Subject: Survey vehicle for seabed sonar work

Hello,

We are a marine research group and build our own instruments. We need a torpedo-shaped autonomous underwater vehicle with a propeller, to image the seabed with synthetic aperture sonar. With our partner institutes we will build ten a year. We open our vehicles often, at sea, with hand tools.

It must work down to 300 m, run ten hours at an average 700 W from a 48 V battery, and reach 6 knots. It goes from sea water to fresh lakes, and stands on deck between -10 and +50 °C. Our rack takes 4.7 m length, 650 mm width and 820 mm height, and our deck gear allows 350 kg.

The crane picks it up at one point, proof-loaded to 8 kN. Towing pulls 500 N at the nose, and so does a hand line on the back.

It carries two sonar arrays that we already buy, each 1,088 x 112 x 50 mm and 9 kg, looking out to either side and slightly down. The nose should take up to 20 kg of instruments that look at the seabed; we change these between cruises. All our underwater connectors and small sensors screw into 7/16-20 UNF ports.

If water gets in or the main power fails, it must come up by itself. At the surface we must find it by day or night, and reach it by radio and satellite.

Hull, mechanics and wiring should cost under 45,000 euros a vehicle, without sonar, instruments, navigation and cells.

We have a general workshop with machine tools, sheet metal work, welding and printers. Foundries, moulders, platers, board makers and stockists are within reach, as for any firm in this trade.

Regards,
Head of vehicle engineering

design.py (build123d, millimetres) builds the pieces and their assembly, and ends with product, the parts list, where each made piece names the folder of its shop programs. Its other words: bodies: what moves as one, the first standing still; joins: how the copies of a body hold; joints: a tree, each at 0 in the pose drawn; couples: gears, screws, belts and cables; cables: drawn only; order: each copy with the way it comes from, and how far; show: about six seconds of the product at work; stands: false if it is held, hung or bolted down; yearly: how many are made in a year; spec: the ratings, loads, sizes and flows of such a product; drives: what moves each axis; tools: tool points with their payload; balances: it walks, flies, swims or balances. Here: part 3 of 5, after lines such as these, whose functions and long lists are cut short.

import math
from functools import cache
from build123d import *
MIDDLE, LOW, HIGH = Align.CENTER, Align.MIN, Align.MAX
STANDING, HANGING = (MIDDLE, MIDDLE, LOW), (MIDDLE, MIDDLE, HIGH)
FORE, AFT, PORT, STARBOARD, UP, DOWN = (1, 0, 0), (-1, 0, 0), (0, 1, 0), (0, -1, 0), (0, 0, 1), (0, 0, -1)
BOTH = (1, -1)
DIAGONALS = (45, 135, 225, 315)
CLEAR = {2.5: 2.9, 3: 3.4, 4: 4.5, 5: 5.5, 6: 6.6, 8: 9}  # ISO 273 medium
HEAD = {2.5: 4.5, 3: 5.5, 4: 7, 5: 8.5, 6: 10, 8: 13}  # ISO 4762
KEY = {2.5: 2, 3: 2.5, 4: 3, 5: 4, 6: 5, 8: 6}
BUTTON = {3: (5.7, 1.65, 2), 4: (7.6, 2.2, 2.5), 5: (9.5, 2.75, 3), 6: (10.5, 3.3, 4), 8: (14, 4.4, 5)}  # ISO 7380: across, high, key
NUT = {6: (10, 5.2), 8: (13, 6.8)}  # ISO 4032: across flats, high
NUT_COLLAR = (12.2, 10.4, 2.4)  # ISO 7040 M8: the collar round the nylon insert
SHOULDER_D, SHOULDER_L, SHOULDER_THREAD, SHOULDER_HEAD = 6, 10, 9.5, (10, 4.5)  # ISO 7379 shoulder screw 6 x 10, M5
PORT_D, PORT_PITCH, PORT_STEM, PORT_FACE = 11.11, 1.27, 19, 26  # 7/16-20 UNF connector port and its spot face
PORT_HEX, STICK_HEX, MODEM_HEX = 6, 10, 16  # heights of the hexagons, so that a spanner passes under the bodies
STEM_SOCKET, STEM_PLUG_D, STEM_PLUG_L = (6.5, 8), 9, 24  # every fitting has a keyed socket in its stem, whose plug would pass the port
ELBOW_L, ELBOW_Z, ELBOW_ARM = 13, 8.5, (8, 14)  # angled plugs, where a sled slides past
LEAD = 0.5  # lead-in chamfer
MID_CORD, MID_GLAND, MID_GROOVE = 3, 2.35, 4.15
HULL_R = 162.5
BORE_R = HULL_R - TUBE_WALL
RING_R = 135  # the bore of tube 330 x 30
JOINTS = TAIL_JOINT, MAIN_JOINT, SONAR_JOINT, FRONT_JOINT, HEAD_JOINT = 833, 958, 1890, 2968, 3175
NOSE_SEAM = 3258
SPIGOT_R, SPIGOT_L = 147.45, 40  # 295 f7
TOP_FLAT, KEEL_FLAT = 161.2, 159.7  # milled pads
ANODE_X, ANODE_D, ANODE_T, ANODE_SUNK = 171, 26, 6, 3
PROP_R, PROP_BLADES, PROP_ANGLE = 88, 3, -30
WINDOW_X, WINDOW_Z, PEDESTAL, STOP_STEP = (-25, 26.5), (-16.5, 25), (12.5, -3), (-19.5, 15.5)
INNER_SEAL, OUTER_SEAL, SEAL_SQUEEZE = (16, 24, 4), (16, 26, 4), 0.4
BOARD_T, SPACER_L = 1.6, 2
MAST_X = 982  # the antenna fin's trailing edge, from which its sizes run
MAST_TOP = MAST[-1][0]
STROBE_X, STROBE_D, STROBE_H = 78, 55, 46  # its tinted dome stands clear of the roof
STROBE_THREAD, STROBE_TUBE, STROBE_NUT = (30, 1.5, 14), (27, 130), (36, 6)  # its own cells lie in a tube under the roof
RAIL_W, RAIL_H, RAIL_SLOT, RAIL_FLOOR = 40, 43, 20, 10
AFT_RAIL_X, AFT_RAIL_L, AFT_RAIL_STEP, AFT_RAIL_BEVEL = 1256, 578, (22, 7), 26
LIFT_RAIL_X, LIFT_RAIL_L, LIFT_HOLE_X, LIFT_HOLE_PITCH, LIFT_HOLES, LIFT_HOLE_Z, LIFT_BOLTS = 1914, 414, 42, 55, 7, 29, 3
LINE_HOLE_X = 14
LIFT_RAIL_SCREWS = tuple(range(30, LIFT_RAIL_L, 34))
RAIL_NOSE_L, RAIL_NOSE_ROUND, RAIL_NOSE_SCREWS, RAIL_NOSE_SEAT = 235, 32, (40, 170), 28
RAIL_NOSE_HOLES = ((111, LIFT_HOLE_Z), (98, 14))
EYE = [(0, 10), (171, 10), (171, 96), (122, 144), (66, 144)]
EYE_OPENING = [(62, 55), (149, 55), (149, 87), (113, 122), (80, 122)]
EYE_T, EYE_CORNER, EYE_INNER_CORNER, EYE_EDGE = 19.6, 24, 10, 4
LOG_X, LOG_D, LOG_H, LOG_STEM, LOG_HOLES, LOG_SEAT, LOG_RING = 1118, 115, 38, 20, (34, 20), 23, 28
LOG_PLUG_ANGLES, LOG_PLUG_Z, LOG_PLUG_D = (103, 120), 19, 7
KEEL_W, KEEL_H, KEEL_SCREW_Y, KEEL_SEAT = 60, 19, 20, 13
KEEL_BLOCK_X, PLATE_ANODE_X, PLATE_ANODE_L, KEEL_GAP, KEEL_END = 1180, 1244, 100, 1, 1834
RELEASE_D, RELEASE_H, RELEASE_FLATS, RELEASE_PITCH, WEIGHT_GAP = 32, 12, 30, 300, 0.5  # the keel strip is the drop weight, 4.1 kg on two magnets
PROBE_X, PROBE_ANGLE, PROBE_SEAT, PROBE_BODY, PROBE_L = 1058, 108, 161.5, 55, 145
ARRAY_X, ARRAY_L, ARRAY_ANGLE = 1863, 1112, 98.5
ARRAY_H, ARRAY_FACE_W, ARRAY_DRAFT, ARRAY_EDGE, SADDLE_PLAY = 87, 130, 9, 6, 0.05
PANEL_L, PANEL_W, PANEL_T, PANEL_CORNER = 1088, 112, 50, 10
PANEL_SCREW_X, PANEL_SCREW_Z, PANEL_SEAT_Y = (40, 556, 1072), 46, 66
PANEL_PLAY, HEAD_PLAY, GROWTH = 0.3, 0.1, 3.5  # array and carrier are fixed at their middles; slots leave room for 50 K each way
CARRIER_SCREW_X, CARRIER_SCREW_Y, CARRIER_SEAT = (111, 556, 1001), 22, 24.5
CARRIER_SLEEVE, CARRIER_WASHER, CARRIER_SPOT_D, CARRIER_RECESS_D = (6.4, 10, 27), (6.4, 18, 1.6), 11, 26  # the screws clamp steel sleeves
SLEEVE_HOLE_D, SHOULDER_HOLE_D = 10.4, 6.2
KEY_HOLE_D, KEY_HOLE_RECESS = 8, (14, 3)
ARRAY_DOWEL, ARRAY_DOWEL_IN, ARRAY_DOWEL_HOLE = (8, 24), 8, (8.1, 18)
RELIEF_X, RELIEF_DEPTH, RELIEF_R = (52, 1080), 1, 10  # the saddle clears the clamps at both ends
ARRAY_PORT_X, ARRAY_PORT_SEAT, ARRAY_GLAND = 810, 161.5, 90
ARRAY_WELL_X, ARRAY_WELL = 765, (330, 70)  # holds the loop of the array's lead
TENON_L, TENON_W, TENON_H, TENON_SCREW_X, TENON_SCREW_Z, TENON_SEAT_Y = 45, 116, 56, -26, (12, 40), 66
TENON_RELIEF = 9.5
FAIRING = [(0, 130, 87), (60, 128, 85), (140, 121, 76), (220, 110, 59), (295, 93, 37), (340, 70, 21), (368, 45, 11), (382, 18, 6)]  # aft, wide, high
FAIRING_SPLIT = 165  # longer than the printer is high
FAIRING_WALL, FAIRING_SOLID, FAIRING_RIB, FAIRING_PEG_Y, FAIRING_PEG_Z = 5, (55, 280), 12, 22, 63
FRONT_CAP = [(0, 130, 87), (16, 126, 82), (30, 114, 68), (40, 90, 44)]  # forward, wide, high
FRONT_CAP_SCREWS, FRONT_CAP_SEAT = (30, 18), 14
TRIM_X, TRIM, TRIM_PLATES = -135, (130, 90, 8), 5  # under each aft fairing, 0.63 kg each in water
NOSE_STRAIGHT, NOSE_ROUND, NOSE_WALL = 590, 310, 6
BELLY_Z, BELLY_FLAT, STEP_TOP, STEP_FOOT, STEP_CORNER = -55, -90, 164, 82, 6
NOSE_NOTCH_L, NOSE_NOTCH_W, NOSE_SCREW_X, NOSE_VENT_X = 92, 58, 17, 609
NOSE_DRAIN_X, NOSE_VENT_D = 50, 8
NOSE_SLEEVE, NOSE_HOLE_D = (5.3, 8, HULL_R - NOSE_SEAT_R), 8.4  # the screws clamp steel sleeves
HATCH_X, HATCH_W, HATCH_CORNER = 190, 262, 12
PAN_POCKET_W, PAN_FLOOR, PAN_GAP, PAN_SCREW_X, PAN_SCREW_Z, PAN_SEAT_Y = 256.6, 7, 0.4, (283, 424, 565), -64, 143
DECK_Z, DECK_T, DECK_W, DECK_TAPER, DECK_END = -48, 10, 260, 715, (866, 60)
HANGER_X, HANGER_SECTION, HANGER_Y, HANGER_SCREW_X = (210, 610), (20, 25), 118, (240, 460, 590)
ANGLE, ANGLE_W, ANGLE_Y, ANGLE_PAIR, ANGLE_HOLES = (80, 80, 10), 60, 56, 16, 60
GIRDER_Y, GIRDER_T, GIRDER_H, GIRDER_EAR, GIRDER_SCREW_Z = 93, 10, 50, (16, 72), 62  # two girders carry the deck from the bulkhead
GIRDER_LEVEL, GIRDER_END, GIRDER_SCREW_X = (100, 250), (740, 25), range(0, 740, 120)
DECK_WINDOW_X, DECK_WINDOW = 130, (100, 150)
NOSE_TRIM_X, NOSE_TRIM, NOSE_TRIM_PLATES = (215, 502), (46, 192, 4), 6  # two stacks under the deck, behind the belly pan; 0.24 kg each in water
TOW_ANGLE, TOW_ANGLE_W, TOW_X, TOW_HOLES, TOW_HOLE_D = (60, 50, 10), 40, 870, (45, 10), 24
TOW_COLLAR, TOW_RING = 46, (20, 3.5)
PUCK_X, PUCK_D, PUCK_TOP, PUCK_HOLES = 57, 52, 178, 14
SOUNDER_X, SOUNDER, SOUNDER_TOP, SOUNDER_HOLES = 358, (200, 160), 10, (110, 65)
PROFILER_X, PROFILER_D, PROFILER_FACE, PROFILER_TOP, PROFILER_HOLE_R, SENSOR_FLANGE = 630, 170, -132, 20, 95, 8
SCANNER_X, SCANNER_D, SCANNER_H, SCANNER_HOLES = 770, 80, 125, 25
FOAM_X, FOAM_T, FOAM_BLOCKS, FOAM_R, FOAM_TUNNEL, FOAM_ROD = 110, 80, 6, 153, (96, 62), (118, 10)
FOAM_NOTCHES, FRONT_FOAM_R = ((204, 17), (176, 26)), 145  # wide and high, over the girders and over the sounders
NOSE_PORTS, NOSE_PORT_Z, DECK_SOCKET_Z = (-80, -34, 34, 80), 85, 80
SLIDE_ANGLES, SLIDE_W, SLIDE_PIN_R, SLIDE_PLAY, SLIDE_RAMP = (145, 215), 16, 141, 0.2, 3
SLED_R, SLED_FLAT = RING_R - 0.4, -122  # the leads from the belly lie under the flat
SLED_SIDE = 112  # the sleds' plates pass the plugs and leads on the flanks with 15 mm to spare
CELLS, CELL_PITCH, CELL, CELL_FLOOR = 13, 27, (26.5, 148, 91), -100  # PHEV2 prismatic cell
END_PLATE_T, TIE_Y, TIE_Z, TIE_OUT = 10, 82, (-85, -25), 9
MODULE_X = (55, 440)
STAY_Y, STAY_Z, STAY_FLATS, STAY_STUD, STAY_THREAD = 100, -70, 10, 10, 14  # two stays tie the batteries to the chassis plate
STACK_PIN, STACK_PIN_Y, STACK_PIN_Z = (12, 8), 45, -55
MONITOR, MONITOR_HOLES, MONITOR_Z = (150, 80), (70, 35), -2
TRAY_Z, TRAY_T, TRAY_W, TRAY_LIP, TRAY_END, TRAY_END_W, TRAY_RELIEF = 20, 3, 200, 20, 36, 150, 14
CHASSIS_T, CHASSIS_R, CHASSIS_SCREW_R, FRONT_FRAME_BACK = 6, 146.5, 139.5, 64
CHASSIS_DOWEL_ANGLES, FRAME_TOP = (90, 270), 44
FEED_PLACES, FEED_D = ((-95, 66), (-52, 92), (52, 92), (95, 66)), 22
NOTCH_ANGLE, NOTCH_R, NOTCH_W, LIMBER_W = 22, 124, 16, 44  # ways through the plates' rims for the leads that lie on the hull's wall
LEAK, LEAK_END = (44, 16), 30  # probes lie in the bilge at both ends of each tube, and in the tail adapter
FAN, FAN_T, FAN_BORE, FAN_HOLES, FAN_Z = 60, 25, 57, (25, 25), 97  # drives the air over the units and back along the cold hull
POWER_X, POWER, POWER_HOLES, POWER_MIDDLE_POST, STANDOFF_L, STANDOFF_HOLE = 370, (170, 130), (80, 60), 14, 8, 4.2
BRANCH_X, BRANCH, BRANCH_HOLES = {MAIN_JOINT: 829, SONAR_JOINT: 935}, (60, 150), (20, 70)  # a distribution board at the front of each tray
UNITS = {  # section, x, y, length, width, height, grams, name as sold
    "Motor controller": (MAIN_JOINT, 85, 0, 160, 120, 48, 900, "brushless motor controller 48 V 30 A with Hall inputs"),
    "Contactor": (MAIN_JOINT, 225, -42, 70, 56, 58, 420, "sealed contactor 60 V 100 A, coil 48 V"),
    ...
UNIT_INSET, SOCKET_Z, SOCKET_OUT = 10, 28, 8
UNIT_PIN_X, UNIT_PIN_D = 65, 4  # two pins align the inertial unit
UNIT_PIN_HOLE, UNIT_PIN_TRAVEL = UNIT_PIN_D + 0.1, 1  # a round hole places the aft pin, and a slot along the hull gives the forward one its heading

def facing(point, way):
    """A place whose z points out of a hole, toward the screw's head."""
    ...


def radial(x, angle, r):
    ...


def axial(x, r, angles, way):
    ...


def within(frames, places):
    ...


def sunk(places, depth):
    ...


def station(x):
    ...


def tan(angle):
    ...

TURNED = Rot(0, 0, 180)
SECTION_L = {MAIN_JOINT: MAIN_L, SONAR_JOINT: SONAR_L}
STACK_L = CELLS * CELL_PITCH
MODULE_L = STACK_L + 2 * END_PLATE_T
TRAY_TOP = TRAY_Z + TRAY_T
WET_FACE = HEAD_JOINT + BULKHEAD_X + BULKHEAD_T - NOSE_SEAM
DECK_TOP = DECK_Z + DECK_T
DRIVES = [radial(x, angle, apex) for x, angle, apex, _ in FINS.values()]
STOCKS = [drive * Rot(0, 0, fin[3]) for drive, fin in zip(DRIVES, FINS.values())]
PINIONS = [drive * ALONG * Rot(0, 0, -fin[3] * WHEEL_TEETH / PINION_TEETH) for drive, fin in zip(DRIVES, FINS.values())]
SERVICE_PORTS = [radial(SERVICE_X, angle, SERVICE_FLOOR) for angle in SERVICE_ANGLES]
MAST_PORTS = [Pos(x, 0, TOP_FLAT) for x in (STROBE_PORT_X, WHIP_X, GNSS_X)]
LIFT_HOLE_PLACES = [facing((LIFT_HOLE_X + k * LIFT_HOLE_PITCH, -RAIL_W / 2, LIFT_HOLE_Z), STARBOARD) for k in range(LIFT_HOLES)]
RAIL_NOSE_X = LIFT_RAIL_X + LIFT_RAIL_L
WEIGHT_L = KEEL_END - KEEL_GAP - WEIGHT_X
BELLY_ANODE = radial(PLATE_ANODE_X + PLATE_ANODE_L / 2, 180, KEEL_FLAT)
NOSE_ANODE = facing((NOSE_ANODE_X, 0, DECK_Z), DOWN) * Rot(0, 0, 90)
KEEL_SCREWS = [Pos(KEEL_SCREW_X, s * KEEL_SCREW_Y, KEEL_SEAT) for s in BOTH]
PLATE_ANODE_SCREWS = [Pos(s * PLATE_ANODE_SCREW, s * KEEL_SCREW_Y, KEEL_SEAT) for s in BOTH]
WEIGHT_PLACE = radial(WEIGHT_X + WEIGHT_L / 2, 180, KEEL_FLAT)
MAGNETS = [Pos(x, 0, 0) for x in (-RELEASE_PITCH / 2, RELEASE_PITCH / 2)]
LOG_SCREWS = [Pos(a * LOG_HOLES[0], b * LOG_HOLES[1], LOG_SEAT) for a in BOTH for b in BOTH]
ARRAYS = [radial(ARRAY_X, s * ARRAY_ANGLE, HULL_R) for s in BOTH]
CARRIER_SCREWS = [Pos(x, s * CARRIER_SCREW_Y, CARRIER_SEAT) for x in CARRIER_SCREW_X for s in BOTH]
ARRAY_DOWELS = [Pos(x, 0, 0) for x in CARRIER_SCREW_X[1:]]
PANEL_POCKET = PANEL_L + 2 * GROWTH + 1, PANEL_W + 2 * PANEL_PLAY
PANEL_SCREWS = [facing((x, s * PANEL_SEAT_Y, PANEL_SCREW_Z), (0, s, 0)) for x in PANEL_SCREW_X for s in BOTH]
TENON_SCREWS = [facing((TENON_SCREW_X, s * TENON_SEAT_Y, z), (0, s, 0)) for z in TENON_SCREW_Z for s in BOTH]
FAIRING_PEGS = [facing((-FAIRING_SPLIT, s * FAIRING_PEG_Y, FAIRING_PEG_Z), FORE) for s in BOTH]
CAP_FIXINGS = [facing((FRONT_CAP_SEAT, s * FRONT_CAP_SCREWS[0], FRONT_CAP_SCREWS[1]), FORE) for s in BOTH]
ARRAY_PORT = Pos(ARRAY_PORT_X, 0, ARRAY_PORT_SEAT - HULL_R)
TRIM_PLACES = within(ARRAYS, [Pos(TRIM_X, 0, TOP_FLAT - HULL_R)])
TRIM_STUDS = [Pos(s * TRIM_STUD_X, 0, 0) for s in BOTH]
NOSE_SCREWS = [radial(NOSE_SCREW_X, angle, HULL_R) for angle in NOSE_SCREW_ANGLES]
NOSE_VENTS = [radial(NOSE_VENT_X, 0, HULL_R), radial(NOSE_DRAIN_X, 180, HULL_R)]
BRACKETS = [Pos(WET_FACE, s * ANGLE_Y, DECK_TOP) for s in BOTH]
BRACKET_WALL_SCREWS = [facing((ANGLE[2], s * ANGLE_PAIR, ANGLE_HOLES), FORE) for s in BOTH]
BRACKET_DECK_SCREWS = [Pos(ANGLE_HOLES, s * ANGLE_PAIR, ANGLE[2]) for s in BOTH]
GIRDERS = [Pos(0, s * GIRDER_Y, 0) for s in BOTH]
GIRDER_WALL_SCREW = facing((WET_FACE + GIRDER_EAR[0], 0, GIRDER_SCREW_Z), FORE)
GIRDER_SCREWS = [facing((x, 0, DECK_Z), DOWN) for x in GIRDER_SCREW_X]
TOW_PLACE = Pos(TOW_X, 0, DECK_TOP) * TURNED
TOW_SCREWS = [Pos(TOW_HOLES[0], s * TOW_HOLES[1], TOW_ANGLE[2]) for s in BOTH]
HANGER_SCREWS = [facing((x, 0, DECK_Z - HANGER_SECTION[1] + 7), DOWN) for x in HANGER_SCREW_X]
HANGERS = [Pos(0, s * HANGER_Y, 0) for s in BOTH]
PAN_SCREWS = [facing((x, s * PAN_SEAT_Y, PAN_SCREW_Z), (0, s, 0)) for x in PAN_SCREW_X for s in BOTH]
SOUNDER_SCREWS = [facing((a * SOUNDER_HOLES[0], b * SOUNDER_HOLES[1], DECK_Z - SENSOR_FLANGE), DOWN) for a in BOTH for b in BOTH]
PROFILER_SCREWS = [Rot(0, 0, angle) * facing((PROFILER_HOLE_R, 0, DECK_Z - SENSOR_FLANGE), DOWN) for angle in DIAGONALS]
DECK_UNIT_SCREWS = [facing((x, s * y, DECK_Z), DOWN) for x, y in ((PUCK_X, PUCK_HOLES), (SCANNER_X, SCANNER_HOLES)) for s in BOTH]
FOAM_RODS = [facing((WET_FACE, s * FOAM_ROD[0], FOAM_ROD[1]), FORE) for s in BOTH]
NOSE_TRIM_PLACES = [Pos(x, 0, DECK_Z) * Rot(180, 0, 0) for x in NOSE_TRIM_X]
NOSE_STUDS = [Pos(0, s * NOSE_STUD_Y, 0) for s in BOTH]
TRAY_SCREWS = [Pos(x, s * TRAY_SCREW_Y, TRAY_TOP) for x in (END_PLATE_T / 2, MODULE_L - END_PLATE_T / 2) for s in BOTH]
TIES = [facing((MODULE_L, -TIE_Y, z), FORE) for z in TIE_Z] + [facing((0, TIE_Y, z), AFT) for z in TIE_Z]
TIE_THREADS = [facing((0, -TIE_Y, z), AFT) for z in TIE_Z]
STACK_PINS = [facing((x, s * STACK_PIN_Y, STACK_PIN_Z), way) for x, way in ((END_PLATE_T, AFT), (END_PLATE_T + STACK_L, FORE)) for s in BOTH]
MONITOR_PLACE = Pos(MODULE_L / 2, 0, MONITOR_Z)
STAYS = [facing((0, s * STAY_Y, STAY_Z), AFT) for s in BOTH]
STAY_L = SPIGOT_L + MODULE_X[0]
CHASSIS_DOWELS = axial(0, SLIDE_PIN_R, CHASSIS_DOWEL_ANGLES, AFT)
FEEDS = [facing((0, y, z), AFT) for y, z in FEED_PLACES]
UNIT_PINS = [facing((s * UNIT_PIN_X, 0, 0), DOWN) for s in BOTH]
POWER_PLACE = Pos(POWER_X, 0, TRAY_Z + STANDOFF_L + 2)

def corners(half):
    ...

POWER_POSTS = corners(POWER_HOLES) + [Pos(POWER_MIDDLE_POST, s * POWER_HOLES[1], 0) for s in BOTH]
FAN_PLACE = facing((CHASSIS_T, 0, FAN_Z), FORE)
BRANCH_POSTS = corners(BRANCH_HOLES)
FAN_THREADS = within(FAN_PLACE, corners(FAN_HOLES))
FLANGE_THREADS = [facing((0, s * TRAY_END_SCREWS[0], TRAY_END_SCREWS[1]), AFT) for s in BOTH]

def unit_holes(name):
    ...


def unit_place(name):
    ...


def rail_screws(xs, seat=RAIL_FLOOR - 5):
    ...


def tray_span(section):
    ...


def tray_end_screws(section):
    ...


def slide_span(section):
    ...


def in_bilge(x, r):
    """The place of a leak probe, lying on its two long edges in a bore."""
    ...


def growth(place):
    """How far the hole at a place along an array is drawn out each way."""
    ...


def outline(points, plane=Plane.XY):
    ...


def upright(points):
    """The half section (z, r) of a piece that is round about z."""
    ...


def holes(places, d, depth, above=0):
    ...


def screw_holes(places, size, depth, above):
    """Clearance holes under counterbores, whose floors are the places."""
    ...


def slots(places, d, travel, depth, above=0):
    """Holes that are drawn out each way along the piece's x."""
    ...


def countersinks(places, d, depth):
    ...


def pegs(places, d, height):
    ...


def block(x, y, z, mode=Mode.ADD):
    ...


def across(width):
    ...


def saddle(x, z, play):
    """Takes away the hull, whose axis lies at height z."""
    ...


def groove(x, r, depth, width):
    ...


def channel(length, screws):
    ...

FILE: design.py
def make_lift_rail():
    with BuildPart() as rail:
        channel(LIFT_RAIL_L, LIFT_RAIL_SCREWS)
        holes(LIFT_HOLE_PLACES, 8.2, RAIL_W / 2)
        holes(LIFT_HOLE_PLACES, 8, RAIL_W)
        holes([facing((LINE_HOLE_X, -RAIL_W / 2, LIFT_HOLE_Z), STARBOARD)], 5.5, RAIL_W)
    return rail.part


def make_rail_nose():
    with BuildPart() as nose:
        with BuildSketch(Plane.XZ) as side:
            Rectangle(RAIL_NOSE_L, RAIL_H, align=LOW)
            fillet(side.vertices().group_by(Axis.X)[-1].sort_by(Axis.Y)[-1], RAIL_NOSE_ROUND)
        extrude(amount=RAIL_W / 2, both=True)
        fillet([e for e in nose.edges().filter_by(Axis.Y, reverse=True) if e.center().X > 1 and e.center().Z > 1], 8)
        screw_holes(rail_screws(RAIL_NOSE_SCREWS, RAIL_NOSE_SEAT), 5, RAIL_H, RAIL_H)
        holes([facing((x, 0, z), PORT) for x, z in RAIL_NOSE_HOLES], 6, RAIL_W, RAIL_W)
    return nose.part


def make_lift_eye():
    with BuildPart() as eye:
        with BuildSketch(Plane.XZ) as shape:
            Polygon(*EYE, align=None)
            fillet(shape.vertices().filter_by_position(Axis.Y, RAIL_H, 200), EYE_CORNER)
            fillet(shape.vertices().group_by(Axis.Y)[0], EYE_EDGE + 1)
            with BuildSketch(mode=Mode.SUBTRACT) as opening:
                Polygon(*EYE_OPENING, align=None)
                fillet(opening.vertices(), EYE_INNER_CORNER)
        extrude(amount=EYE_T / 2, both=True)
        fillet([e for face in eye.faces().filter_by(Axis.Y) for e in face.edges()], EYE_EDGE)
        holes(LIFT_HOLE_PLACES[:LIFT_BOLTS], 8.2, RAIL_W)
    return eye.part


# ================================================================ belly
def make_keel_block():
    length = PLATE_ANODE_X - KEEL_GAP - KEEL_BLOCK_X
    with BuildPart() as keel:
        with BuildSketch():
            with Locations((length / 2, 0)):
                RectangleRounded(length, KEEL_W, 4)
        extrude(amount=KEEL_H)
        screw_holes(KEEL_SCREWS, 5, KEEL_SEAT, KEEL_H)
    return keel.part


def make_plate_anode():
    with BuildPart() as anode:
        with BuildSketch():
            RectangleRounded(PLATE_ANODE_L, KEEL_W, 4)
        extrude(amount=KEEL_H)
        screw_holes(PLATE_ANODE_SCREWS, 5, KEEL_SEAT, KEEL_H)
    return anode.part


def make_drop_weight():
    with BuildPart() as weight:
        with BuildSketch():
            RectangleRounded(WEIGHT_L, KEEL_W, 4)
        extrude(amount=KEEL_H - WEIGHT_GAP)
        holes(within(MAGNETS, [Rot(180, 0, 0)]), RELEASE_D + 2, RELEASE_H - WEIGHT_GAP)
    return weight.part


def make_doppler_log():
    with BuildPart() as log:
        revolve(upright([(-PORT_STEM, 0), (-PORT_STEM, LOG_STEM / 2), (0, LOG_STEM / 2), *[(-z, r) for r, z in groove(LOG_RING / 2, 0, MID_GLAND, MID_GROOVE)], (0, LOG_D / 2),
                         (LOG_H - 6, LOG_D / 2), (LOG_H, LOG_D / 2 - 6), (LOG_H, 0)]), Axis.Z)
        screw_holes(LOG_SCREWS, 5, LOG_SEAT, LOG_H)
        stem_socket()
        holes([Rot(0, 0, angle) * Pos(LOG_D / 5 + (10 if angle % 180 else -4), 0, LOG_H) for angle in range(0, 360, 90)], 26, 1)  # its four transducers
        holes([Rot(0, 0, angle) * facing((LOG_D / 2, 0, LOG_PLUG_Z), FORE) for angle in LOG_PLUG_ANGLES], LOG_PLUG_D, 1.5, 1)  # its two filling plugs
    return log.part


# ================================================================ sonar arrays; z from the hull's surface
def flank_section(x, wide, high, inset=0):
    """A trapezoid with round shoulders, whose foot lies inside the hull."""
    foot = -30 - inset
    half, spread = wide / 2 - inset, (high - inset - foot) * tan(ARRAY_DRAFT)
    with BuildSketch(Plane.YZ.offset(x)) as section:
        Polygon((-half - spread, foot), (half + spread, foot), (half, high - inset), (-half, high - inset), align=None)
        fillet(section.vertices().group_by(Axis.Y)[-1], ARRAY_EDGE + (ARRAY_H - high) * wide / ARRAY_FACE_W / 3)
    return section.sketch

def make_array_carrier():
    with BuildPart() as carrier:
        extrude(flank_section(0, ARRAY_FACE_W, ARRAY_H), amount=ARRAY_L, dir=FORE)
        block((-TENON_L, 0), across(TENON_W), (-30, TENON_H))
        holes([Pos(-TENON_RELIEF, s * TENON_W / 2, TENON_H) for s in BOTH], 2 * TENON_RELIEF, TENON_H + 30)  # room for the cutter
        saddle((-TENON_L, ARRAY_L), -HULL_R, SADDLE_PLAY)
        with BuildSketch(Plane.XZ.shift_origin((0, 0, -2 * HULL_R))):
            for end, way in zip(RELIEF_X, (-1, 1)):
                with Locations((end + way * 60, RELIEF_R - RELIEF_DEPTH)):
                    SlotCenterToCenter(120, 2 * RELIEF_R)
        revolve(axis=Axis((0, 0, -HULL_R), FORE), mode=Mode.SUBTRACT)
        with BuildSketch(Plane.XY.offset(ARRAY_H - PANEL_T)):
            with Locations((ARRAY_L / 2, 0)):
                RectangleRounded(*PANEL_POCKET, PANEL_CORNER)
        extrude(amount=PANEL_T, mode=Mode.SUBTRACT)
        with BuildSketch():
            with Locations((ARRAY_WELL_X, 0)):
                SlotOverall(*ARRAY_WELL)
        extrude(amount=ARRAY_H / 2, both=True, mode=Mode.SUBTRACT)
        holes(CARRIER_SCREWS, CARRIER_RECESS_D, 0, 15)
        for place in CARRIER_SCREWS:
            slots([place], SLEEVE_HOLE_D, growth(place), 40)
        for place in ARRAY_DOWELS:
            slots([place], ARRAY_DOWEL_HOLE[0], growth(place), 1, ARRAY_DOWEL_HOLE[1])
        for place in sunk(PANEL_SCREWS, HEAD_PLAY):
            slots([place], SHOULDER_HOLE_D, growth(place), 12)
            slots([place], SHOULDER_HEAD[0] + 1, growth(place), 0, 15)
        holes(sunk(TENON_SCREWS, TENON_SEAT_Y - TENON_W / 2), 5, 16)
        holes(within(Pos(ARRAY_L - FRONT_CAP_SEAT, 0, 0), CAP_FIXINGS), 5, 15)
    return carrier.part


def make_sonar_array():
    with BuildPart() as array:
        with BuildSketch(Plane.XY.offset(ARRAY_H - PANEL_T)):
            with Locations((ARRAY_L / 2, 0)):
                RectangleRounded(PANEL_L, PANEL_W, PANEL_CORNER)
        extrude(amount=PANEL_T)
        holes(sunk(PANEL_SCREWS, PANEL_SEAT_Y - PANEL_W / 2), 5, 14)
        key_holes = sunk(CARRIER_SCREWS, CARRIER_SEAT + PANEL_T - ARRAY_H)
        holes(key_holes, KEY_HOLE_D, 0, PANEL_T)
        holes(key_holes, KEY_HOLE_RECESS[0], 0, KEY_HOLE_RECESS[1])
        pegs([facing((ARRAY_PORT_X + ARRAY_GLAND, 0, ARRAY_H - PANEL_T), DOWN)], 20, 22)  # cable gland
    return array.part


@cache
def aft_fairing_body():
    with BuildPart() as room:
        loft([flank_section(-x, wide, high, FAIRING_WALL) for x, wide, high in FAIRING[:5]])
        block((-FAIRING_SOLID[0], 1), across(200), (-50, 100), Mode.SUBTRACT)
        extrude(outline([(-FAIRING_SOLID[1], -40), (-FAIRING_SOLID[1], -20), (105 - FAIRING_SOLID[1], 85), (-300, 85), (-300, -40)], Plane.XZ), amount=100, both=True, mode=Mode.SUBTRACT)
        for s in BOTH:
            block((-300, 0), [s * FAIRING_PEG_Y + y for y in across(FAIRING_RIB)], (FAIRING_PEG_Z - FAIRING_RIB / 2, ARRAY_H), Mode.SUBTRACT)
    with BuildPart() as body:
        loft([flank_section(-x, wide, high) for x, wide, high in FAIRING])
        saddle((-400, 1), -HULL_R, 0.4)
        add(room.part, mode=Mode.SUBTRACT)
        holes(FAIRING_PEGS, 6.2, 10.5, 10)
    return body.part


def make_aft_fairing():
    with BuildPart() as fairing:
        add(aft_fairing_body())
        split(bisect_by=Plane.YZ.offset(-FAIRING_SPLIT))
        block((-FAIRING_SOLID[0] - 1, 1), across(TENON_W + 0.4), (-30, TENON_H + 0.3), Mode.SUBTRACT)
        screw_holes(TENON_SCREWS, 5, 12, 20)
    return fairing.part


def make_fairing_tip():
    with BuildPart() as tip:
        add(aft_fairing_body())
        split(bisect_by=Plane.YZ.offset(-FAIRING_SPLIT), keep=Keep.BOTTOM)
    return tip.part


def trim_plate(size, studs, hole):
    with BuildPart() as weight:
        with BuildSketch():
            RectangleRounded(*size[:2], 6)
            with Locations(*studs):
                Circle(hole / 2, mode=Mode.SUBTRACT)
        extrude(amount=size[2])
    return weight.part


def make_trim_weight():
    return trim_plate(TRIM, TRIM_STUDS, CLEAR[8])


def make_nose_weight():
    return trim_plate(NOSE_TRIM, NOSE_STUDS, CLEAR[6])


def make_front_fairing():
    with BuildPart() as cap:
        loft([flank_section(*row) for row in FRONT_CAP])
        saddle((-1, 50), -HULL_R, 0.4)
        screw_holes(CAP_FIXINGS, 5, FRONT_CAP_SEAT, 40)
    return cap.part


# ================================================================ nose
def nose_body(inset, start=0):
    with BuildPart() as body:
        with BuildSketch(Plane.XZ):
            with BuildLine():
                EllipticalCenterArc((NOSE_STRAIGHT, 0), NOSE_ROUND - inset, HULL_R - inset, start_angle=0, arc_size=90)
                Polyline((NOSE_STRAIGHT, HULL_R - inset), (start, HULL_R - inset), (start, 0), (NOSE_STRAIGHT + NOSE_ROUND - inset, 0))
            make_face()
        revolve(axis=Axis.X)
    return body.part


def belly_recess(grown):
    """What the belly pan takes the place of."""
    run = (STEP_TOP - STEP_FOOT) / (HULL_R + BELLY_Z)
    with BuildSketch(Plane.XZ) as side:
        Polygon((STEP_FOOT - 20 * run, -HULL_R - 20), (1000, -HULL_R - 20), (1000, BELLY_Z), (STEP_TOP, BELLY_Z), align=None)
        fillet(side.vertices().group_by(Axis.Y)[-1].sort_by(Axis.X)[0], STEP_CORNER)
        if grown:
            offset(amount=grown)
    return side.sketch


def nose_form(inset, start=0):
    with BuildPart() as form:
        add(nose_body(inset, start))
        extrude(belly_recess(inset), amount=HULL_R + 10, both=True, mode=Mode.SUBTRACT)
    return form.part


def hatch(z, wide):
    """The opening for the two sounders, round at the front."""
    with BuildSketch(Plane.XY.offset(z)) as plan:
        with Locations((HATCH_X, 0)):
            Rectangle(PROFILER_X - HATCH_X, wide, align=(LOW, MIDDLE))
        fillet(plan.vertices().group_by(Axis.X)[0], HATCH_CORNER)
        with Locations((PROFILER_X, 0)):
            Circle(wide / 2)
    return plan.sketch


def make_nose_shell():
    with BuildPart() as shell:
        add(nose_form(0))
        add(nose_form(NOSE_WALL), mode=Mode.SUBTRACT)
        with BuildSketch(Plane.XY.offset(HULL_R / 2)):
            SlotOverall(2 * NOSE_NOTCH_L, NOSE_NOTCH_W)
        extrude(amount=HULL_R, mode=Mode.SUBTRACT)
        extrude(hatch(BELLY_Z - 1, HATCH_W), amount=NOSE_WALL + 2, mode=Mode.SUBTRACT)
        holes(NOSE_SCREWS, NOSE_HOLE_D, 10, 1)
        holes(NOSE_VENTS, NOSE_VENT_D, 10, 1)
        holes([facing((NOSE_STRAIGHT + NOSE_ROUND, 0, 0), FORE)], TOW_HOLE_D, 12, 1)
    return shell.part


def make_belly_pan():
    with BuildPart() as pan:
        add(nose_body(0))
        extrude(belly_recess(-PAN_GAP), amount=HULL_R + 10, both=True, mode=Mode.INTERSECT)
        split(bisect_by=Plane.XY.offset(BELLY_FLAT))
        extrude(hatch(BELLY_FLAT + PAN_FLOOR, PAN_POCKET_W), amount=40, mode=Mode.SUBTRACT)
        with BuildSketch(Plane.XY.offset(BELLY_FLAT)):
            with Locations((SOUNDER_X, 0)):
                RectangleRounded(SOUNDER[0] + 2, SOUNDER[1] + 2, 13)
            with Locations((PROFILER_X, 0)):
                Circle(PROFILER_D / 2 + 1)
        extrude(amount=PAN_FLOOR, mode=Mode.SUBTRACT)
        screw_holes(PAN_SCREWS, 5, 20, 15)
    return pan.part


def make_nose_deck():
    with BuildPart() as deck:
        with BuildSketch(Plane.XY.offset(DECK_Z)) as plan:
            side = [(WET_FACE + 1, DECK_W / 2), (DECK_TAPER, DECK_W / 2), (DECK_END[0], DECK_END[1] / 2)]
            Polygon(*[(x, -y) for x, y in side], *side[::-1], align=None)
            fillet(plan.vertices(), 8)
            with Locations((SOUNDER_X, 0)):
                RectangleRounded(SOUNDER[0] + 2, SOUNDER[1] + 2, 13, mode=Mode.SUBTRACT)
            with Locations((PROFILER_X, 0)):
                Circle(PROFILER_D / 2 + 1, mode=Mode.SUBTRACT)
            with Locations((DECK_WINDOW_X, 0)):
                RectangleRounded(*DECK_WINDOW, 20, mode=Mode.SUBTRACT)
        extrude(amount=DECK_T)
        holes(within(GIRDERS, GIRDER_SCREWS), CLEAR[5], DECK_T)
        countersinks(within(GIRDERS, GIRDER_SCREWS), 11.2, 2.85)
        holes(within(BRACKETS, BRACKET_DECK_SCREWS), 8, 25)
        holes(within(NOSE_ANODE, PLATE_ANODE_SCREWS), 5, KEEL_SEAT + DECK_T)
        holes(within(NOSE_TRIM_PLACES, NOSE_STUDS), 6, DECK_T)
        holes(within(TOW_PLACE, TOW_SCREWS) + within(HANGERS, HANGER_SCREWS), 6, 35)
        holes(within(Pos(SOUNDER_X, 0, 0), SOUNDER_SCREWS) + within(Pos(PROFILER_X, 0, 0), PROFILER_SCREWS), 6, 25)
        holes(DECK_UNIT_SCREWS, CLEAR[6], DECK_T)
        countersinks(DECK_UNIT_SCREWS, 13.44, 3.42)
    return deck.part


def make_deck_girder():
    ear, top = WET_FACE + GIRDER_EAR[0], DECK_TOP + GIRDER_H
    with BuildPart() as girder:
        with BuildSketch(Plane.XZ) as side:
            Polygon((WET_FACE, DECK_TOP), (GIRDER_END[0], DECK_TOP), (GIRDER_END[0], DECK_TOP + GIRDER_END[1]), (GIRDER_LEVEL[1], top), (GIRDER_LEVEL[0], top),
                    (ear, GIRDER_SCREW_Z - 9), (ear, GIRDER_EAR[1]), (WET_FACE, GIRDER_EAR[1]), align=None)
            fillet(side.vertices().filter_by_position(Axis.Y, DECK_TOP + 1, GIRDER_EAR[1]), 3)
        extrude(amount=GIRDER_T / 2, both=True)
        holes([GIRDER_WALL_SCREW], CLEAR[6], GIRDER_EAR[0])
        holes(sunk(GIRDER_SCREWS, DECK_T), 5, 14)
    return girder.part


def angle_bar(size, wide):
    extrude(outline([(0, 0), (size[0], 0), (size[0], size[2]), (size[2], size[2]), (size[2], size[1]), (0, size[1])], Plane.XZ), amount=wide / 2, both=True)


def make_deck_bracket():
    with BuildPart() as bracket:
        angle_bar(ANGLE, ANGLE_W)
        holes(BRACKET_WALL_SCREWS + BRACKET_DECK_SCREWS, CLEAR[8], ANGLE[2])
    return bracket.part


def make_tow_bracket():
    with BuildPart() as bracket:
        angle_bar(TOW_ANGLE, TOW_ANGLE_W)
        holes(TOW_SCREWS, CLEAR[6], TOW_ANGLE[2])
        holes([facing((0, 0, -DECK_TOP), AFT)], 8, TOW_ANGLE[2])
    return bracket.part


def make_pan_hanger():
    with BuildPart() as hanger:
        block(HANGER_X, across(HANGER_SECTION[0]), (DECK_Z - HANGER_SECTION[1], DECK_Z))
        screw_holes(HANGER_SCREWS, 6, HANGER_SECTION[1], 10)
        holes([facing((x, HANGER_SECTION[0] / 2, PAN_SCREW_Z), PORT) for x in PAN_SCREW_X], 5, HANGER_SECTION[0])
    return hanger.part


def foam_block(r):
    """Closed-cell subsea foam of 300 kg/m3, good for 450 m."""
    with BuildSketch(Plane.YZ) as section:
        Circle(r)
        with Locations((0, DECK_TOP)):
            Rectangle(2 * r, r, align=(MIDDLE, HIGH), mode=Mode.SUBTRACT)
            for (wide, top), corner in ((FOAM_TUNNEL, 15), *[(notch, 9.5) for notch in FOAM_NOTCHES]):
                RectangleRounded(wide, 2 * (top - DECK_TOP), corner, mode=Mode.SUBTRACT)
    extrude(section.sketch, amount=FOAM_T)
    holes(within(Pos(FOAM_T - WET_FACE, 0, 0), FOAM_RODS), CLEAR[8], FOAM_T)


def make_buoyancy_block():
    with BuildPart() as foam:
        foam_block(FOAM_R)
    return foam.part


def make_front_buoyancy_block():
    with BuildPart() as foam:
        foam_block(FRONT_FOAM_R)
    return foam.part


def make_multibeam_sounder():
    with BuildPart() as sounder:
        with BuildSketch(Plane.XY.offset(BELLY_FLAT)):
            RectangleRounded(*SOUNDER, 12)
        extrude(amount=SOUNDER_TOP - BELLY_FLAT)
        with BuildSketch(Plane.XY.offset(DECK_Z)):
            RectangleRounded(2 * SOUNDER_HOLES[0] + 18, SOUNDER[1], 12)
        extrude(amount=-SENSOR_FLANGE)
        holes(SOUNDER_SCREWS, CLEAR[6], SENSOR_FLANGE)
        pegs([Pos(0, NOSE_PORTS[1], SOUNDER_TOP)], 18, 12)  # connector
    return sounder.part


def make_bottom_profiler():
    with BuildPart() as profiler:
        revolve(upright([(PROFILER_FACE, 0), (PROFILER_FACE, PROFILER_D / 2 - 6), (PROFILER_FACE + 6, PROFILER_D / 2), (DECK_Z - SENSOR_FLANGE, PROFILER_D / 2), (DECK_Z - SENSOR_FLANGE, PROFILER_HOLE_R + 8),
                         (DECK_Z, PROFILER_HOLE_R + 8), (DECK_Z, PROFILER_D / 2), (PROFILER_TOP, PROFILER_D / 2), (PROFILER_TOP, 0)]), Axis.Z)
        holes(PROFILER_SCREWS, CLEAR[6], SENSOR_FLANGE)
        pegs([Pos(0, NOSE_PORTS[2], PROFILER_TOP)], 18, 12)  # connector
    return profiler.part


def deck_unit(d, high, head, screws, way):
    """A round instrument that stands on the deck, with its transducer on top and a connector in its side."""
    with BuildPart() as unit:
        revolve(upright([(0, 0), (0, d / 2 - 4), (high - head, d / 2 - 4), (high - head, d / 2), (high - 3, d / 2), (high, d / 2 - 3), (high, 0)]), Axis.Z)
        holes([facing((0, s * screws, 0), DOWN) for s in BOTH], 6, 14)
        pegs([facing((0, 0, DECK_SOCKET_Z), way)], 16, d / 2 + 4)
    return unit.part


def make_transponder():
    return deck_unit(PUCK_D, PUCK_TOP - DECK_TOP, 34, PUCK_HOLES, STARBOARD)


def make_scanning_sonar():
    return deck_unit(SCANNER_D, SCANNER_H, 32, SCANNER_HOLES, AFT)


def make_tow_eye():
    with BuildPart() as eye:
        revolve(upright([(-TOW_ANGLE[2], 0), (-TOW_ANGLE[2], 4), (0, 4), (0, 9), (TOW_COLLAR - 4, 9), (TOW_COLLAR, 5), (TOW_COLLAR, 0)]), Axis.Z)
        with Locations(Pos(0, 0, TOW_COLLAR + TOW_RING[0]) * Rot(0, 90, 0)):
            Torus(*TOW_RING)
    return eye.part


# ================================================================ batteries and trays
def slide_rail(section):
    aft, fore = slide_span(section)
    outer = math.sqrt(BORE_R ** 2 - (SLIDE_W / 2) ** 2)
    with BuildPart() as rail:
        block((aft + SLIDE_PLAY, fore - SLIDE_PLAY), across(SLIDE_W), (SLED_R, outer))
        with BuildSketch(Plane.XY.offset(SLIDE_PIN_R - 3)):
            with Locations((aft, 0), (fore, 0)):
                SlotOverall(20, 4.2)
        extrude(amount=20, mode=Mode.SUBTRACT)
        chamfer(rail.edges().filter_by(Axis.Y).group_by(Axis.Z)[0], SLIDE_RAMP)
    return rail.part


def make_main_slide():
    return slide_rail(MAIN_JOINT)


def make_sonar_slide():
    return slide_rail(SONAR_JOINT)


def make_battery_plate():
    with BuildPart() as plate:
        with BuildSketch(Plane.YZ) as shape:
            Circle(SLED_R)
            with Locations((0, (TRAY_Z + SLED_FLAT) / 2)):
                Rectangle(2 * SLED_SIDE, TRAY_Z - SLED_FLAT, mode=Mode.INTERSECT)
            fillet(shape.vertices().group_by(Axis.Y)[-1], 6)
        extrude(amount=END_PLATE_T)
        holes(TIE_THREADS + STAYS, 6, END_PLATE_T)
        holes(TIES[2:], CLEAR[6], END_PLATE_T)
        holes(sunk(TRAY_SCREWS[:2], TRAY_T), 4, 12)
        holes(STACK_PINS[:2], STACK_PIN[0] + 0.3, 0, END_PLATE_T)
    return plate.part


CELL_TOP, POLE_Y = CELL_FLOOR + CELL[2], 58


def make_cell_stack():
    with BuildPart() as stack:
        block((END_PLATE_T, END_PLATE_T + STACK_L), across(CELL[1] - 3), (CELL_FLOOR + 1.5, CELL_TOP - 1.5))  # spacers between the cells
        with Locations(*[(END_PLATE_T + (k + 0.5) * CELL_PITCH, 0, CELL_FLOOR) for k in range(CELLS)]):
            Box(CELL[0] - 1, *CELL[1:], align=STANDING)
        with Locations(*[(END_PLATE_T + k * CELL_PITCH, (-1) ** k * POLE_Y, CELL_TOP) for k in range(1, CELLS)]):
            Box(1.6 * CELL_PITCH, 18, 4, align=STANDING)  # welded links
        pegs([Pos(END_PLATE_T + x, s * POLE_Y, CELL_TOP) for x, s in ((CELL_PITCH / 2, 1), (STACK_L - CELL_PITCH / 2, -1))], 16, 12)  # poles
        pegs(STACK_PINS, *STACK_PIN)
        posts = within(MONITOR_PLACE, corners(MONITOR_HOLES))
        pegs(sunk(posts, MONITOR_Z - CELL_TOP + 2), 7, MONITOR_Z - CELL_TOP + 2)
        holes(posts, 3, 7)
    return stack.part


def tray_flange(plane, span, high):
    """A flange bent up round an inner radius of one thickness; the plane's x points outward from its outer face."""
    with BuildSketch(plane) as section:
        with Locations((-2 * TRAY_T, 2 * TRAY_T)):
            Circle(2 * TRAY_T)
            Circle(TRAY_T, mode=Mode.SUBTRACT)
            Rectangle(2 * TRAY_T, 2 * TRAY_T, align=(LOW, HIGH), mode=Mode.INTERSECT)
        with Locations((0, 2 * TRAY_T)):
            Rectangle(TRAY_T, high - 2 * TRAY_T, align=(HIGH, LOW))
    extrude(section.sketch, amount=span / 2, both=True)


def tray(section):
    aft, fore = tray_span(section)
    middle, bend = (aft + fore) / 2, 2 * TRAY_T
    units = [name for name, unit in UNITS.items() if unit[0] == section]
    with BuildPart() as sheet:
        block((aft + bend, fore - bend), across(TRAY_END_W), (TRAY_Z, TRAY_TOP))
        block((aft + TRAY_RELIEF, fore - TRAY_RELIEF), across(TRAY_W - 2 * bend), (TRAY_Z, TRAY_TOP))
        for s in BOTH:
            tray_flange(Plane((middle, s * TRAY_W / 2, TRAY_Z), x_dir=(0, s, 0), z_dir=(s, 0, 0)), fore - aft - 2 * TRAY_RELIEF, TRAY_LIP)
            tray_flange(Plane((middle + s * (fore - aft) / 2, 0, TRAY_Z), x_dir=(s, 0, 0), z_dir=(0, -s, 0)), TRAY_END_W, TRAY_END)
        holes(within([Pos(x, 0, 0) for x in MODULE_X], TRAY_SCREWS) + tray_end_screws(section), CLEAR[4], TRAY_T)
        holes([unit_place(name) * hole for name in units for hole in unit_holes(name)], CLEAR[4], TRAY_T)
        holes(within(Pos(BRANCH_X[section], 0, TRAY_TOP), BRANCH_POSTS), STANDOFF_HOLE, TRAY_T)
        if section == MAIN_JOINT:
            holes(within(Pos(POWER_X, 0, TRAY_TOP), POWER_POSTS), STANDOFF_HOLE, TRAY_T)
        else:
            fore_pin, aft_pin = within(unit_place("Inertial unit"), UNIT_PINS)
            holes([aft_pin], UNIT_PIN_HOLE, 0, TRAY_T)
            slots([fore_pin], UNIT_PIN_HOLE, UNIT_PIN_TRAVEL, 0, TRAY_T)
    return sheet.part


def make_main_tray():
    return tray(MAIN_JOINT)


def make_sonar_tray():
    return tray(SONAR_JOINT)


def chassis_disc(r, notches):
    """A sled's end plate, with a window for the air and a hand, and flats or notches at its rim for the leads on the wall."""
    with BuildSketch(Plane.YZ) as disc:
        Circle(r)
        with Locations((0, -42)):
            RectangleRounded(170, 90, 20, mode=Mode.SUBTRACT)
        if r < RING_R:
            Rectangle(2 * SLED_SIDE, 3 * r, mode=Mode.INTERSECT)
        with Locations((0, SLED_FLAT)):
            Rectangle(LIMBER_W if r > RING_R else 2 * r, r, align=(MIDDLE, HIGH), mode=Mode.SUBTRACT)
        for angle in notches:
            with Locations(Rot(0, 0, 90 + angle) * Pos(NOTCH_R + NOTCH_W, 0)):
                SlotOverall(2 * NOTCH_W, NOTCH_W, mode=Mode.SUBTRACT)
    extrude(disc.sketch, amount=CHASSIS_T)
    holes(FLANGE_THREADS, 4, CHASSIS_T)


def fan_and_plug_holes():
    holes([FAN_PLACE], FAN_BORE, CHASSIS_T)
    holes(FAN_THREADS, 4, CHASSIS_T)
    holes(FEEDS, FEED_D + 0.3, CHASSIS_T)


def make_chassis_plate():
    with BuildPart() as plate:
        chassis_disc(CHASSIS_R, (NOTCH_ANGLE, -NOTCH_ANGLE))
        fan_and_plug_holes()
        holes(axial(0, CHASSIS_SCREW_R, DIAGONALS, AFT), CLEAR[4], CHASSIS_T)
        holes(CHASSIS_DOWELS, 4.1, CHASSIS_T)
        holes(STAYS, CLEAR[6], CHASSIS_T)
    return plate.part


def make_chassis_frame():
    """The main sled's front end, low enough to pass under the leads from the mast."""
    with BuildPart() as frame:
        chassis_disc(SLED_R, ())
        block((0, CHASSIS_T), across(2 * SLED_R), (TRAY_Z + TRAY_END, SLED_R), Mode.SUBTRACT)
        for y in ((TRAY_END_W / 2, SLED_R), (-SLED_R, -TRAY_END_W / 2)):
            block((0, CHASSIS_T), y, (FRAME_TOP, SLED_R), Mode.SUBTRACT)
    return frame.part


def make_plug_frame():
    """The sonar sled's front end, where the leads from arrays and nose plug in."""
    with BuildPart() as frame:
        chassis_disc(SLED_R, ())
        fan_and_plug_holes()
    return frame.part


def make_unit(name):
    """A finned case with four tapped holes below and two keyed sockets in each side."""
    long, wide, high = UNITS[name][3:6]
    with BuildPart() as case:
        with BuildSketch():
            RectangleRounded(long, wide, 4)
        extrude(amount=high)
        with Locations((0, 0, high)):
            with GridLocations(0, 10, 1, int(wide / 10) - 1):
                Box(long, 5, 5, align=HANGING, mode=Mode.SUBTRACT)
        holes([hole * Rot(180, 0, 0) for hole in unit_holes(name)], 4, 10)
        pegs([facing((a * long / 4, b * wide / 2, SOCKET_Z), (0, b, 0)) for a in BOTH for b in BOTH], 14, SOCKET_OUT)
        if name == "Inertial unit":
            pegs(UNIT_PINS, UNIT_PIN_D, TRAY_T)
    return case.part


def make_fan():
    with BuildPart() as fan:
        with BuildSketch():
            RectangleRounded(FAN, FAN, 4)
            Circle(FAN_BORE / 2, mode=Mode.SUBTRACT)
            Circle(FAN / 4)
        extrude(amount=FAN_T)
        with BuildSketch():
            for angle in (0, 90):
                Rectangle(FAN - 2, 3, rotation=angle)  # the motor's struts
        extrude(amount=3)
        with Locations(*[Rot(0, 0, k * 360 / 7) * Pos(FAN / 3, 0, FAN_T / 2 + 1) * Rot(50, 0, 0) for k in range(7)]):
            Box(14, 18, 1.2)
        holes(sunk(corners(FAN_HOLES), -FAN_T), CLEAR[4], FAN_T)
    return fan.part


# ================================================================ bought fittings and standard parts
def stem_socket():
    holes([facing((0, 0, -PORT_STEM), DOWN)], *STEM_SOCKET)


def port_fitting(profile, flats=19, hexagon=PORT_HEX):
    """Anything that screws into a 7/16-20 UNF port and seals on its own face O-ring."""
    with BuildPart() as fitting:
        revolve(upright([(-PORT_STEM, 0), (-PORT_STEM, PORT_D / 2), (0, PORT_D / 2), *profile, (profile[-1][0], 0)]), Axis.Z)
        with BuildSketch():
            RegularPolygon(flats / 2, 6, major_radius=False)
        extrude(amount=hexagon)
        stem_socket()
    return fitting.part


def make_bulkhead_connector():
    return port_fitting([(0, 7.8), (12, 7.8), (12, 9), (24, 9), (28, 6)])


def make_port_plug(high):
    return port_fitting([(0, 7), (high - 1, 7), (high, 6)])


def make_stick(d, length, hexagon=STICK_HEX):
    return port_fitting([(0, 7), (hexagon, 7), (hexagon, d / 2), (length - 4, d / 2), (length, d / 2 - 4)], hexagon=hexagon)


def make_release_magnet():
    with BuildPart() as magnet:
        add(port_fitting([(0, 7), (RELEASE_H, 7)], RELEASE_FLATS, RELEASE_H))
        Cylinder(RELEASE_D / 2, 4 * PORT_STEM, mode=Mode.INTERSECT)  # the hexagon's corners are turned off
    return magnet.part


def make_straight_plug():
    with BuildPart() as plug:
        Cylinder(STEM_SOCKET[0] / 2, STEM_SOCKET[1], align=STANDING)
        Cylinder(STEM_PLUG_D / 2, STEM_PLUG_L, align=HANGING)
    return plug.part


def make_angle_plug():
    with BuildPart() as plug:
        Cylinder(STEM_SOCKET[0] / 2, STEM_SOCKET[1], align=STANDING)
        Cylinder(STEM_PLUG_D / 2, ELBOW_L, align=HANGING)
        pegs([facing((0, 0, -ELBOW_Z), FORE)], *ELBOW_ARM)
    return plug.part


def make_vent_plug():
    with BuildPart() as plug:
        revolve(upright([(-11, 0), (-11, PORT_D / 2), (0, PORT_D / 2), (0, 9), (5, 9), (7, 7), (7, 0)]), Axis.Z)
        hex_socket(6, 7, 5)
    return plug.part


def make_salinity_probe():
    with BuildPart() as probe:
        add(port_fitting([(0, 8), (15, 8)], 17))
        with Locations((0, 0, 9)):
            add(revolve(outline([(-11, 0), (-11, 6), (-8, 7.5), (PROBE_BODY - 4, 7.5), (PROBE_BODY, 4.5), (PROBE_L, 4.5), (PROBE_L, 0)]), Axis.X, mode=Mode.PRIVATE))
    return probe.part


def make_strobe():
    (thread_d, _, thread_l), (tube_d, tube_l) = STROBE_THREAD, STROBE_TUBE
    with BuildPart() as strobe:
        revolve(upright([(-tube_l, 0), (-tube_l, tube_d / 2), (-thread_l, tube_d / 2), (-thread_l, thread_d / 2), (0, thread_d / 2), (0, STROBE_D / 2), (STROBE_H, STROBE_D / 2), (STROBE_H, 0)]), Axis.Z)
        fillet(strobe.edges().sort_by(Axis.Z)[-1], 4)
    return strobe.part


def make_feed_through():
    with BuildPart() as feed:
        revolve(upright([(-22, 0), (-22, FEED_D / 2), (0, FEED_D / 2), (0, 15), (3, 15), (3, 12), (26, 12), (32, 8), (32, 0)]), Axis.Z)
    return feed.part


def make_anode():
    with BuildPart() as anode:
        revolve(upright([(0, CLEAR[5] / 2), (0, ANODE_D / 2), (ANODE_T - 2, ANODE_D / 2), (ANODE_T, ANODE_D / 2 - 2), (ANODE_T, 5), (3, 5), (3, CLEAR[5] / 2)]), Axis.Z)
    return anode.part


def hex_socket(key, top, depth):
    with BuildSketch(Plane.XY.offset(top)) as socket_section:
        RegularPolygon(key / 2, 6, major_radius=False)
    extrude(socket_section.sketch, amount=-depth, mode=Mode.SUBTRACT)


def shank(d, length):
    return [(-length, 0), (-length, 0.39 * d), (0.11 * d - length, d / 2)]

@cache
def make_cap_screw(d, length):
    with BuildPart() as screw:
        revolve(upright([*shank(d, length), (0, d / 2), (0, HEAD[d] / 2), (0.9 * d, HEAD[d] / 2), (d, 0.45 * HEAD[d]), (d, 0)]), Axis.Z)
        hex_socket(KEY[d], d, 0.55 * d)
    return screw.part


@cache
def make_button_screw(d, length):
    wide, high, key = BUTTON[d]
    with BuildPart() as screw:
        revolve(upright([*shank(d, length), (0, d / 2), (0, wide / 2), (0.15 * high, wide / 2), (0.4 * high, 0.45 * wide), (high, 0.22 * wide), (high, 0)]), Axis.Z)
        hex_socket(key, high, 0.6 * high)
    return screw.part


@cache
def make_countersunk_screw(d, length):
    with BuildPart() as screw:
        revolve(upright([*shank(d, length), (-0.62 * d, d / 2), (0, 1.12 * d), (0, 0)]), Axis.Z)
        hex_socket(BUTTON[d][2], 0, 0.44 * d)
    return screw.part


@cache
def make_shoulder_screw():
    wide, high = SHOULDER_HEAD
    with BuildPart() as screw:
        revolve(upright([*shank(5, SHOULDER_THREAD), (0, 2.5), (0, SHOULDER_D / 2), (SHOULDER_L, SHOULDER_D / 2), (SHOULDER_L, wide / 2), (SHOULDER_L + high - LEAD, wide / 2),
                         (SHOULDER_L + high, wide / 2 - LEAD), (SHOULDER_L + high, 0)]), Axis.Z)
        hex_socket(3, SHOULDER_L + high, 2.5)
    return screw.part


@cache
def make_set_screw(d, length):
    with BuildPart() as screw:
        revolve(upright([*shank(d, length), (0, d / 2), (0, 0)]), Axis.Z)
        hex_socket(d / 2, 0, 2)
    return screw.part


@cache
def make_nut(d, flats, high):
    with BuildPart() as nut:
        with BuildSketch():
            RegularPolygon(flats / 2, 6, major_radius=False)
            Circle(d / 2, mode=Mode.SUBTRACT)
        extrude(amount=high)
    return nut.part


def make_lock_nut():
    foot, top, high = NUT_COLLAR
    with BuildPart() as nut:
        add(make_nut(8, *NUT[8]))
        with Locations((0, 0, NUT[8][1] + high / 2)):
            Cone(foot / 2, top / 2, high)
            Cylinder(4, high, mode=Mode.SUBTRACT)
    return nut.part


@cache
def make_ring(bore, outside, length):
    with BuildPart() as ring:
        with BuildSketch():
            Circle(outside / 2)
            if bore:
                Circle(bore / 2, mode=Mode.SUBTRACT)
        extrude(amount=length)
    return ring.part


def make_pin(d, length):
    return make_ring(0, d, length)


@cache
def make_rod(d, length):
    with BuildPart() as rod:
        Cylinder(d / 2, length, align=HANGING)
    return rod.part


@cache
def make_o_ring(bore, cord):
    with BuildPart() as ring:
        Torus((bore + cord) / 2, cord / 2)
    return ring.part


@cache
def make_flanged_bush(bore, outside, length, flange, thick):
    with BuildPart() as bush:
        revolve(upright([(thick - length, bore / 2), (thick - length, outside / 2 - 0.3), (thick - length + 0.5, outside / 2), (0, outside / 2), (0, flange / 2), (thick, flange / 2), (thick, bore / 2)]), Axis.Z)
    return bush.part


def make_rotary_seal(bore, outside, wide):
    with BuildPart() as seal:
        inner, outer = bore / 2 - SEAL_SQUEEZE, outside / 2 + SEAL_SQUEEZE
        revolve(upright([(0, bore / 2), (0, outside / 2), (wide - 1, outer), (wide, outer), (wide, outer - 1.2), (1.5, outside / 2 - 1.2),
                         (1.5, bore / 2 + 1.2), (wide, inner + 1.2), (wide, inner), (wide - 1, inner)]), Axis.Z)
    return seal.part


def make_key(key):
    with BuildPart() as bar:
        with BuildSketch():
            SlotOverall(key[1], key[0])
        extrude(amount=key[0])
    return bar.part


@cache
def make_circlip(bore, outside, thick):
    with BuildPart() as clip:
        add(make_ring(bore, outside, thick))
        block((0, outside), across(2), (0, thick), Mode.SUBTRACT)
    return clip.part


def make_stay():
    with BuildPart() as stay:
        with BuildSketch():
            RegularPolygon(STAY_FLATS / 2, 6, major_radius=False)
        extrude(amount=STAY_L)
        add(make_rod(6, STAY_STUD))
        holes([Pos(0, 0, STAY_L)], 6, STAY_THREAD)
    return stay.part


def make_standoff():
    with BuildPart() as standoff:
        add(make_ring(3, STANDOFF_HOLE, POWER_PLACE.position.Z - TRAY_Z))
    return standoff.part


# ================================================================ assembly
SPIN = station(0) * Rot(PROP_ANGLE, 0, 0)
SEAMS = [station(x) for x in JOINTS]
HALVES = within(SEAMS, [Rot(0, 0, 0), Rot(180, 0, 0)])
TAIL_END, NOSE = station(0), station(NOSE_SEAM)
SLEDS = [station(section) for section in SECTION_L]
CHASSIS_PLATES = [station(section - SPIGOT_L - CHASSIS_T) for section in SECTION_L]
CHASSIS_FRAME = SLEDS[0] * Pos(tray_span(MAIN_JOINT)[1], 0, 0)
PLUG_FRAME = SLEDS[1] * Pos(tray_span(SONAR_JOINT)[1] + CHASSIS_T, 0, 0) * TURNED
PLUG_PLATES = [*CHASSIS_PLATES, PLUG_FRAME]
LEAKS = [station(section) * in_bilge(x + s * LEAK_END, BORE_R) for section in SECTION_L for x, s in zip(slide_span(section), BOTH)] + [SEAMS[0] * in_bilge(LEAK[0] / 2 + 2 - SPIGOT_L, RING_R)]
MAST_PLACE, ROOF = station(MAST_X), station(MAST_X) * Pos(0, 0, MAST_TOP)
AFT_RAIL, LIFT_RAIL, RAIL_NOSE = (station(x) * Pos(0, 0, TOP_FLAT) for x in (AFT_RAIL_X, LIFT_RAIL_X, RAIL_NOSE_X))
LIFT_EYE = LIFT_RAIL * Pos(LIFT_HOLE_PITCH, 0, 0)  # one hole forward, with its crown over the centre of mass
LOG, KEEL_BLOCK = (TAIL_END * radial(x, 180, KEEL_FLAT) for x in (LOG_X, KEEL_BLOCK_X))
PLATE_ANODES = [TAIL_END * BELLY_ANODE, NOSE * NOSE_ANODE]
FLANKS, TRIMS = within(TAIL_END, ARRAYS), within(TAIL_END, TRIM_PLACES)
TRIM_TOPS = sunk(within(TRIMS, TRIM_STUDS), -TRIM_PLATES * TRIM[2])
NOSE_TRIMS = within(NOSE, NOSE_TRIM_PLACES)
FIN_DRIVES, FIN_STOCKS, FIN_PINIONS = (within(TAIL_END, places) for places in (DRIVES, STOCKS, PINIONS))
ENCODERS = within(FIN_DRIVES, [Pos(0, 0, PEDESTAL[1] + SPACER_L)])
SERVICE = within(SEAMS[0], SERVICE_PORTS)
FOAM_END = FOAM_X + (FOAM_BLOCKS + 1) * FOAM_T
FOAM_WASHERS = [NOSE * facing((x, s * FOAM_ROD[0], FOAM_ROD[1]), way) for x, way in ((FOAM_X, AFT), (FOAM_END, FORE)) for s in BOTH]
FOAM_ROD_L, TIE_ROD_L = FOAM_END + 12 - WET_FACE + 15, MODULE_L + TIE_OUT
MODULE_PLATES = [Pos(0, 0, 0), Pos(MODULE_L, 0, 0) * TURNED]
BRANCH_BOARDS = [Pos(section + x, 0, POWER_PLACE.position.Z) for section, x in BRANCH_X.items()]
UNIT_PLACES = {name: station(unit[0]) * unit_place(name) for name, unit in UNITS.items()}
MAST_LEAD_TURN = 125  # the leads leave aft and to port, past each other's plugs
ANGLE_PLUGS = {  # the fitting, and its port turned the way its lead leaves
    **{name: Pos(MAST_X, 0, 0) * port * Rot(0, 0, MAST_LEAD_TURN) for name, port in zip(("Antenna connector-1", "Radio antenna-1", "Satellite antenna-1"), MAST_PORTS)},
    "Doppler log-1": radial(LOG_X, 180, KEEL_FLAT) * TURNED, **{f"Release magnet-{k + 1}": WEIGHT_PLACE * magnet * TURNED for k, magnet in enumerate(MAGNETS)},
    "Salinity probe-1": radial(PROBE_X, PROBE_ANGLE, PROBE_SEAT) * Rot(0, 0, 90), **{f"Array connector-{k + 1}": array * ARRAY_PORT for k, array in enumerate(ARRAYS)}}
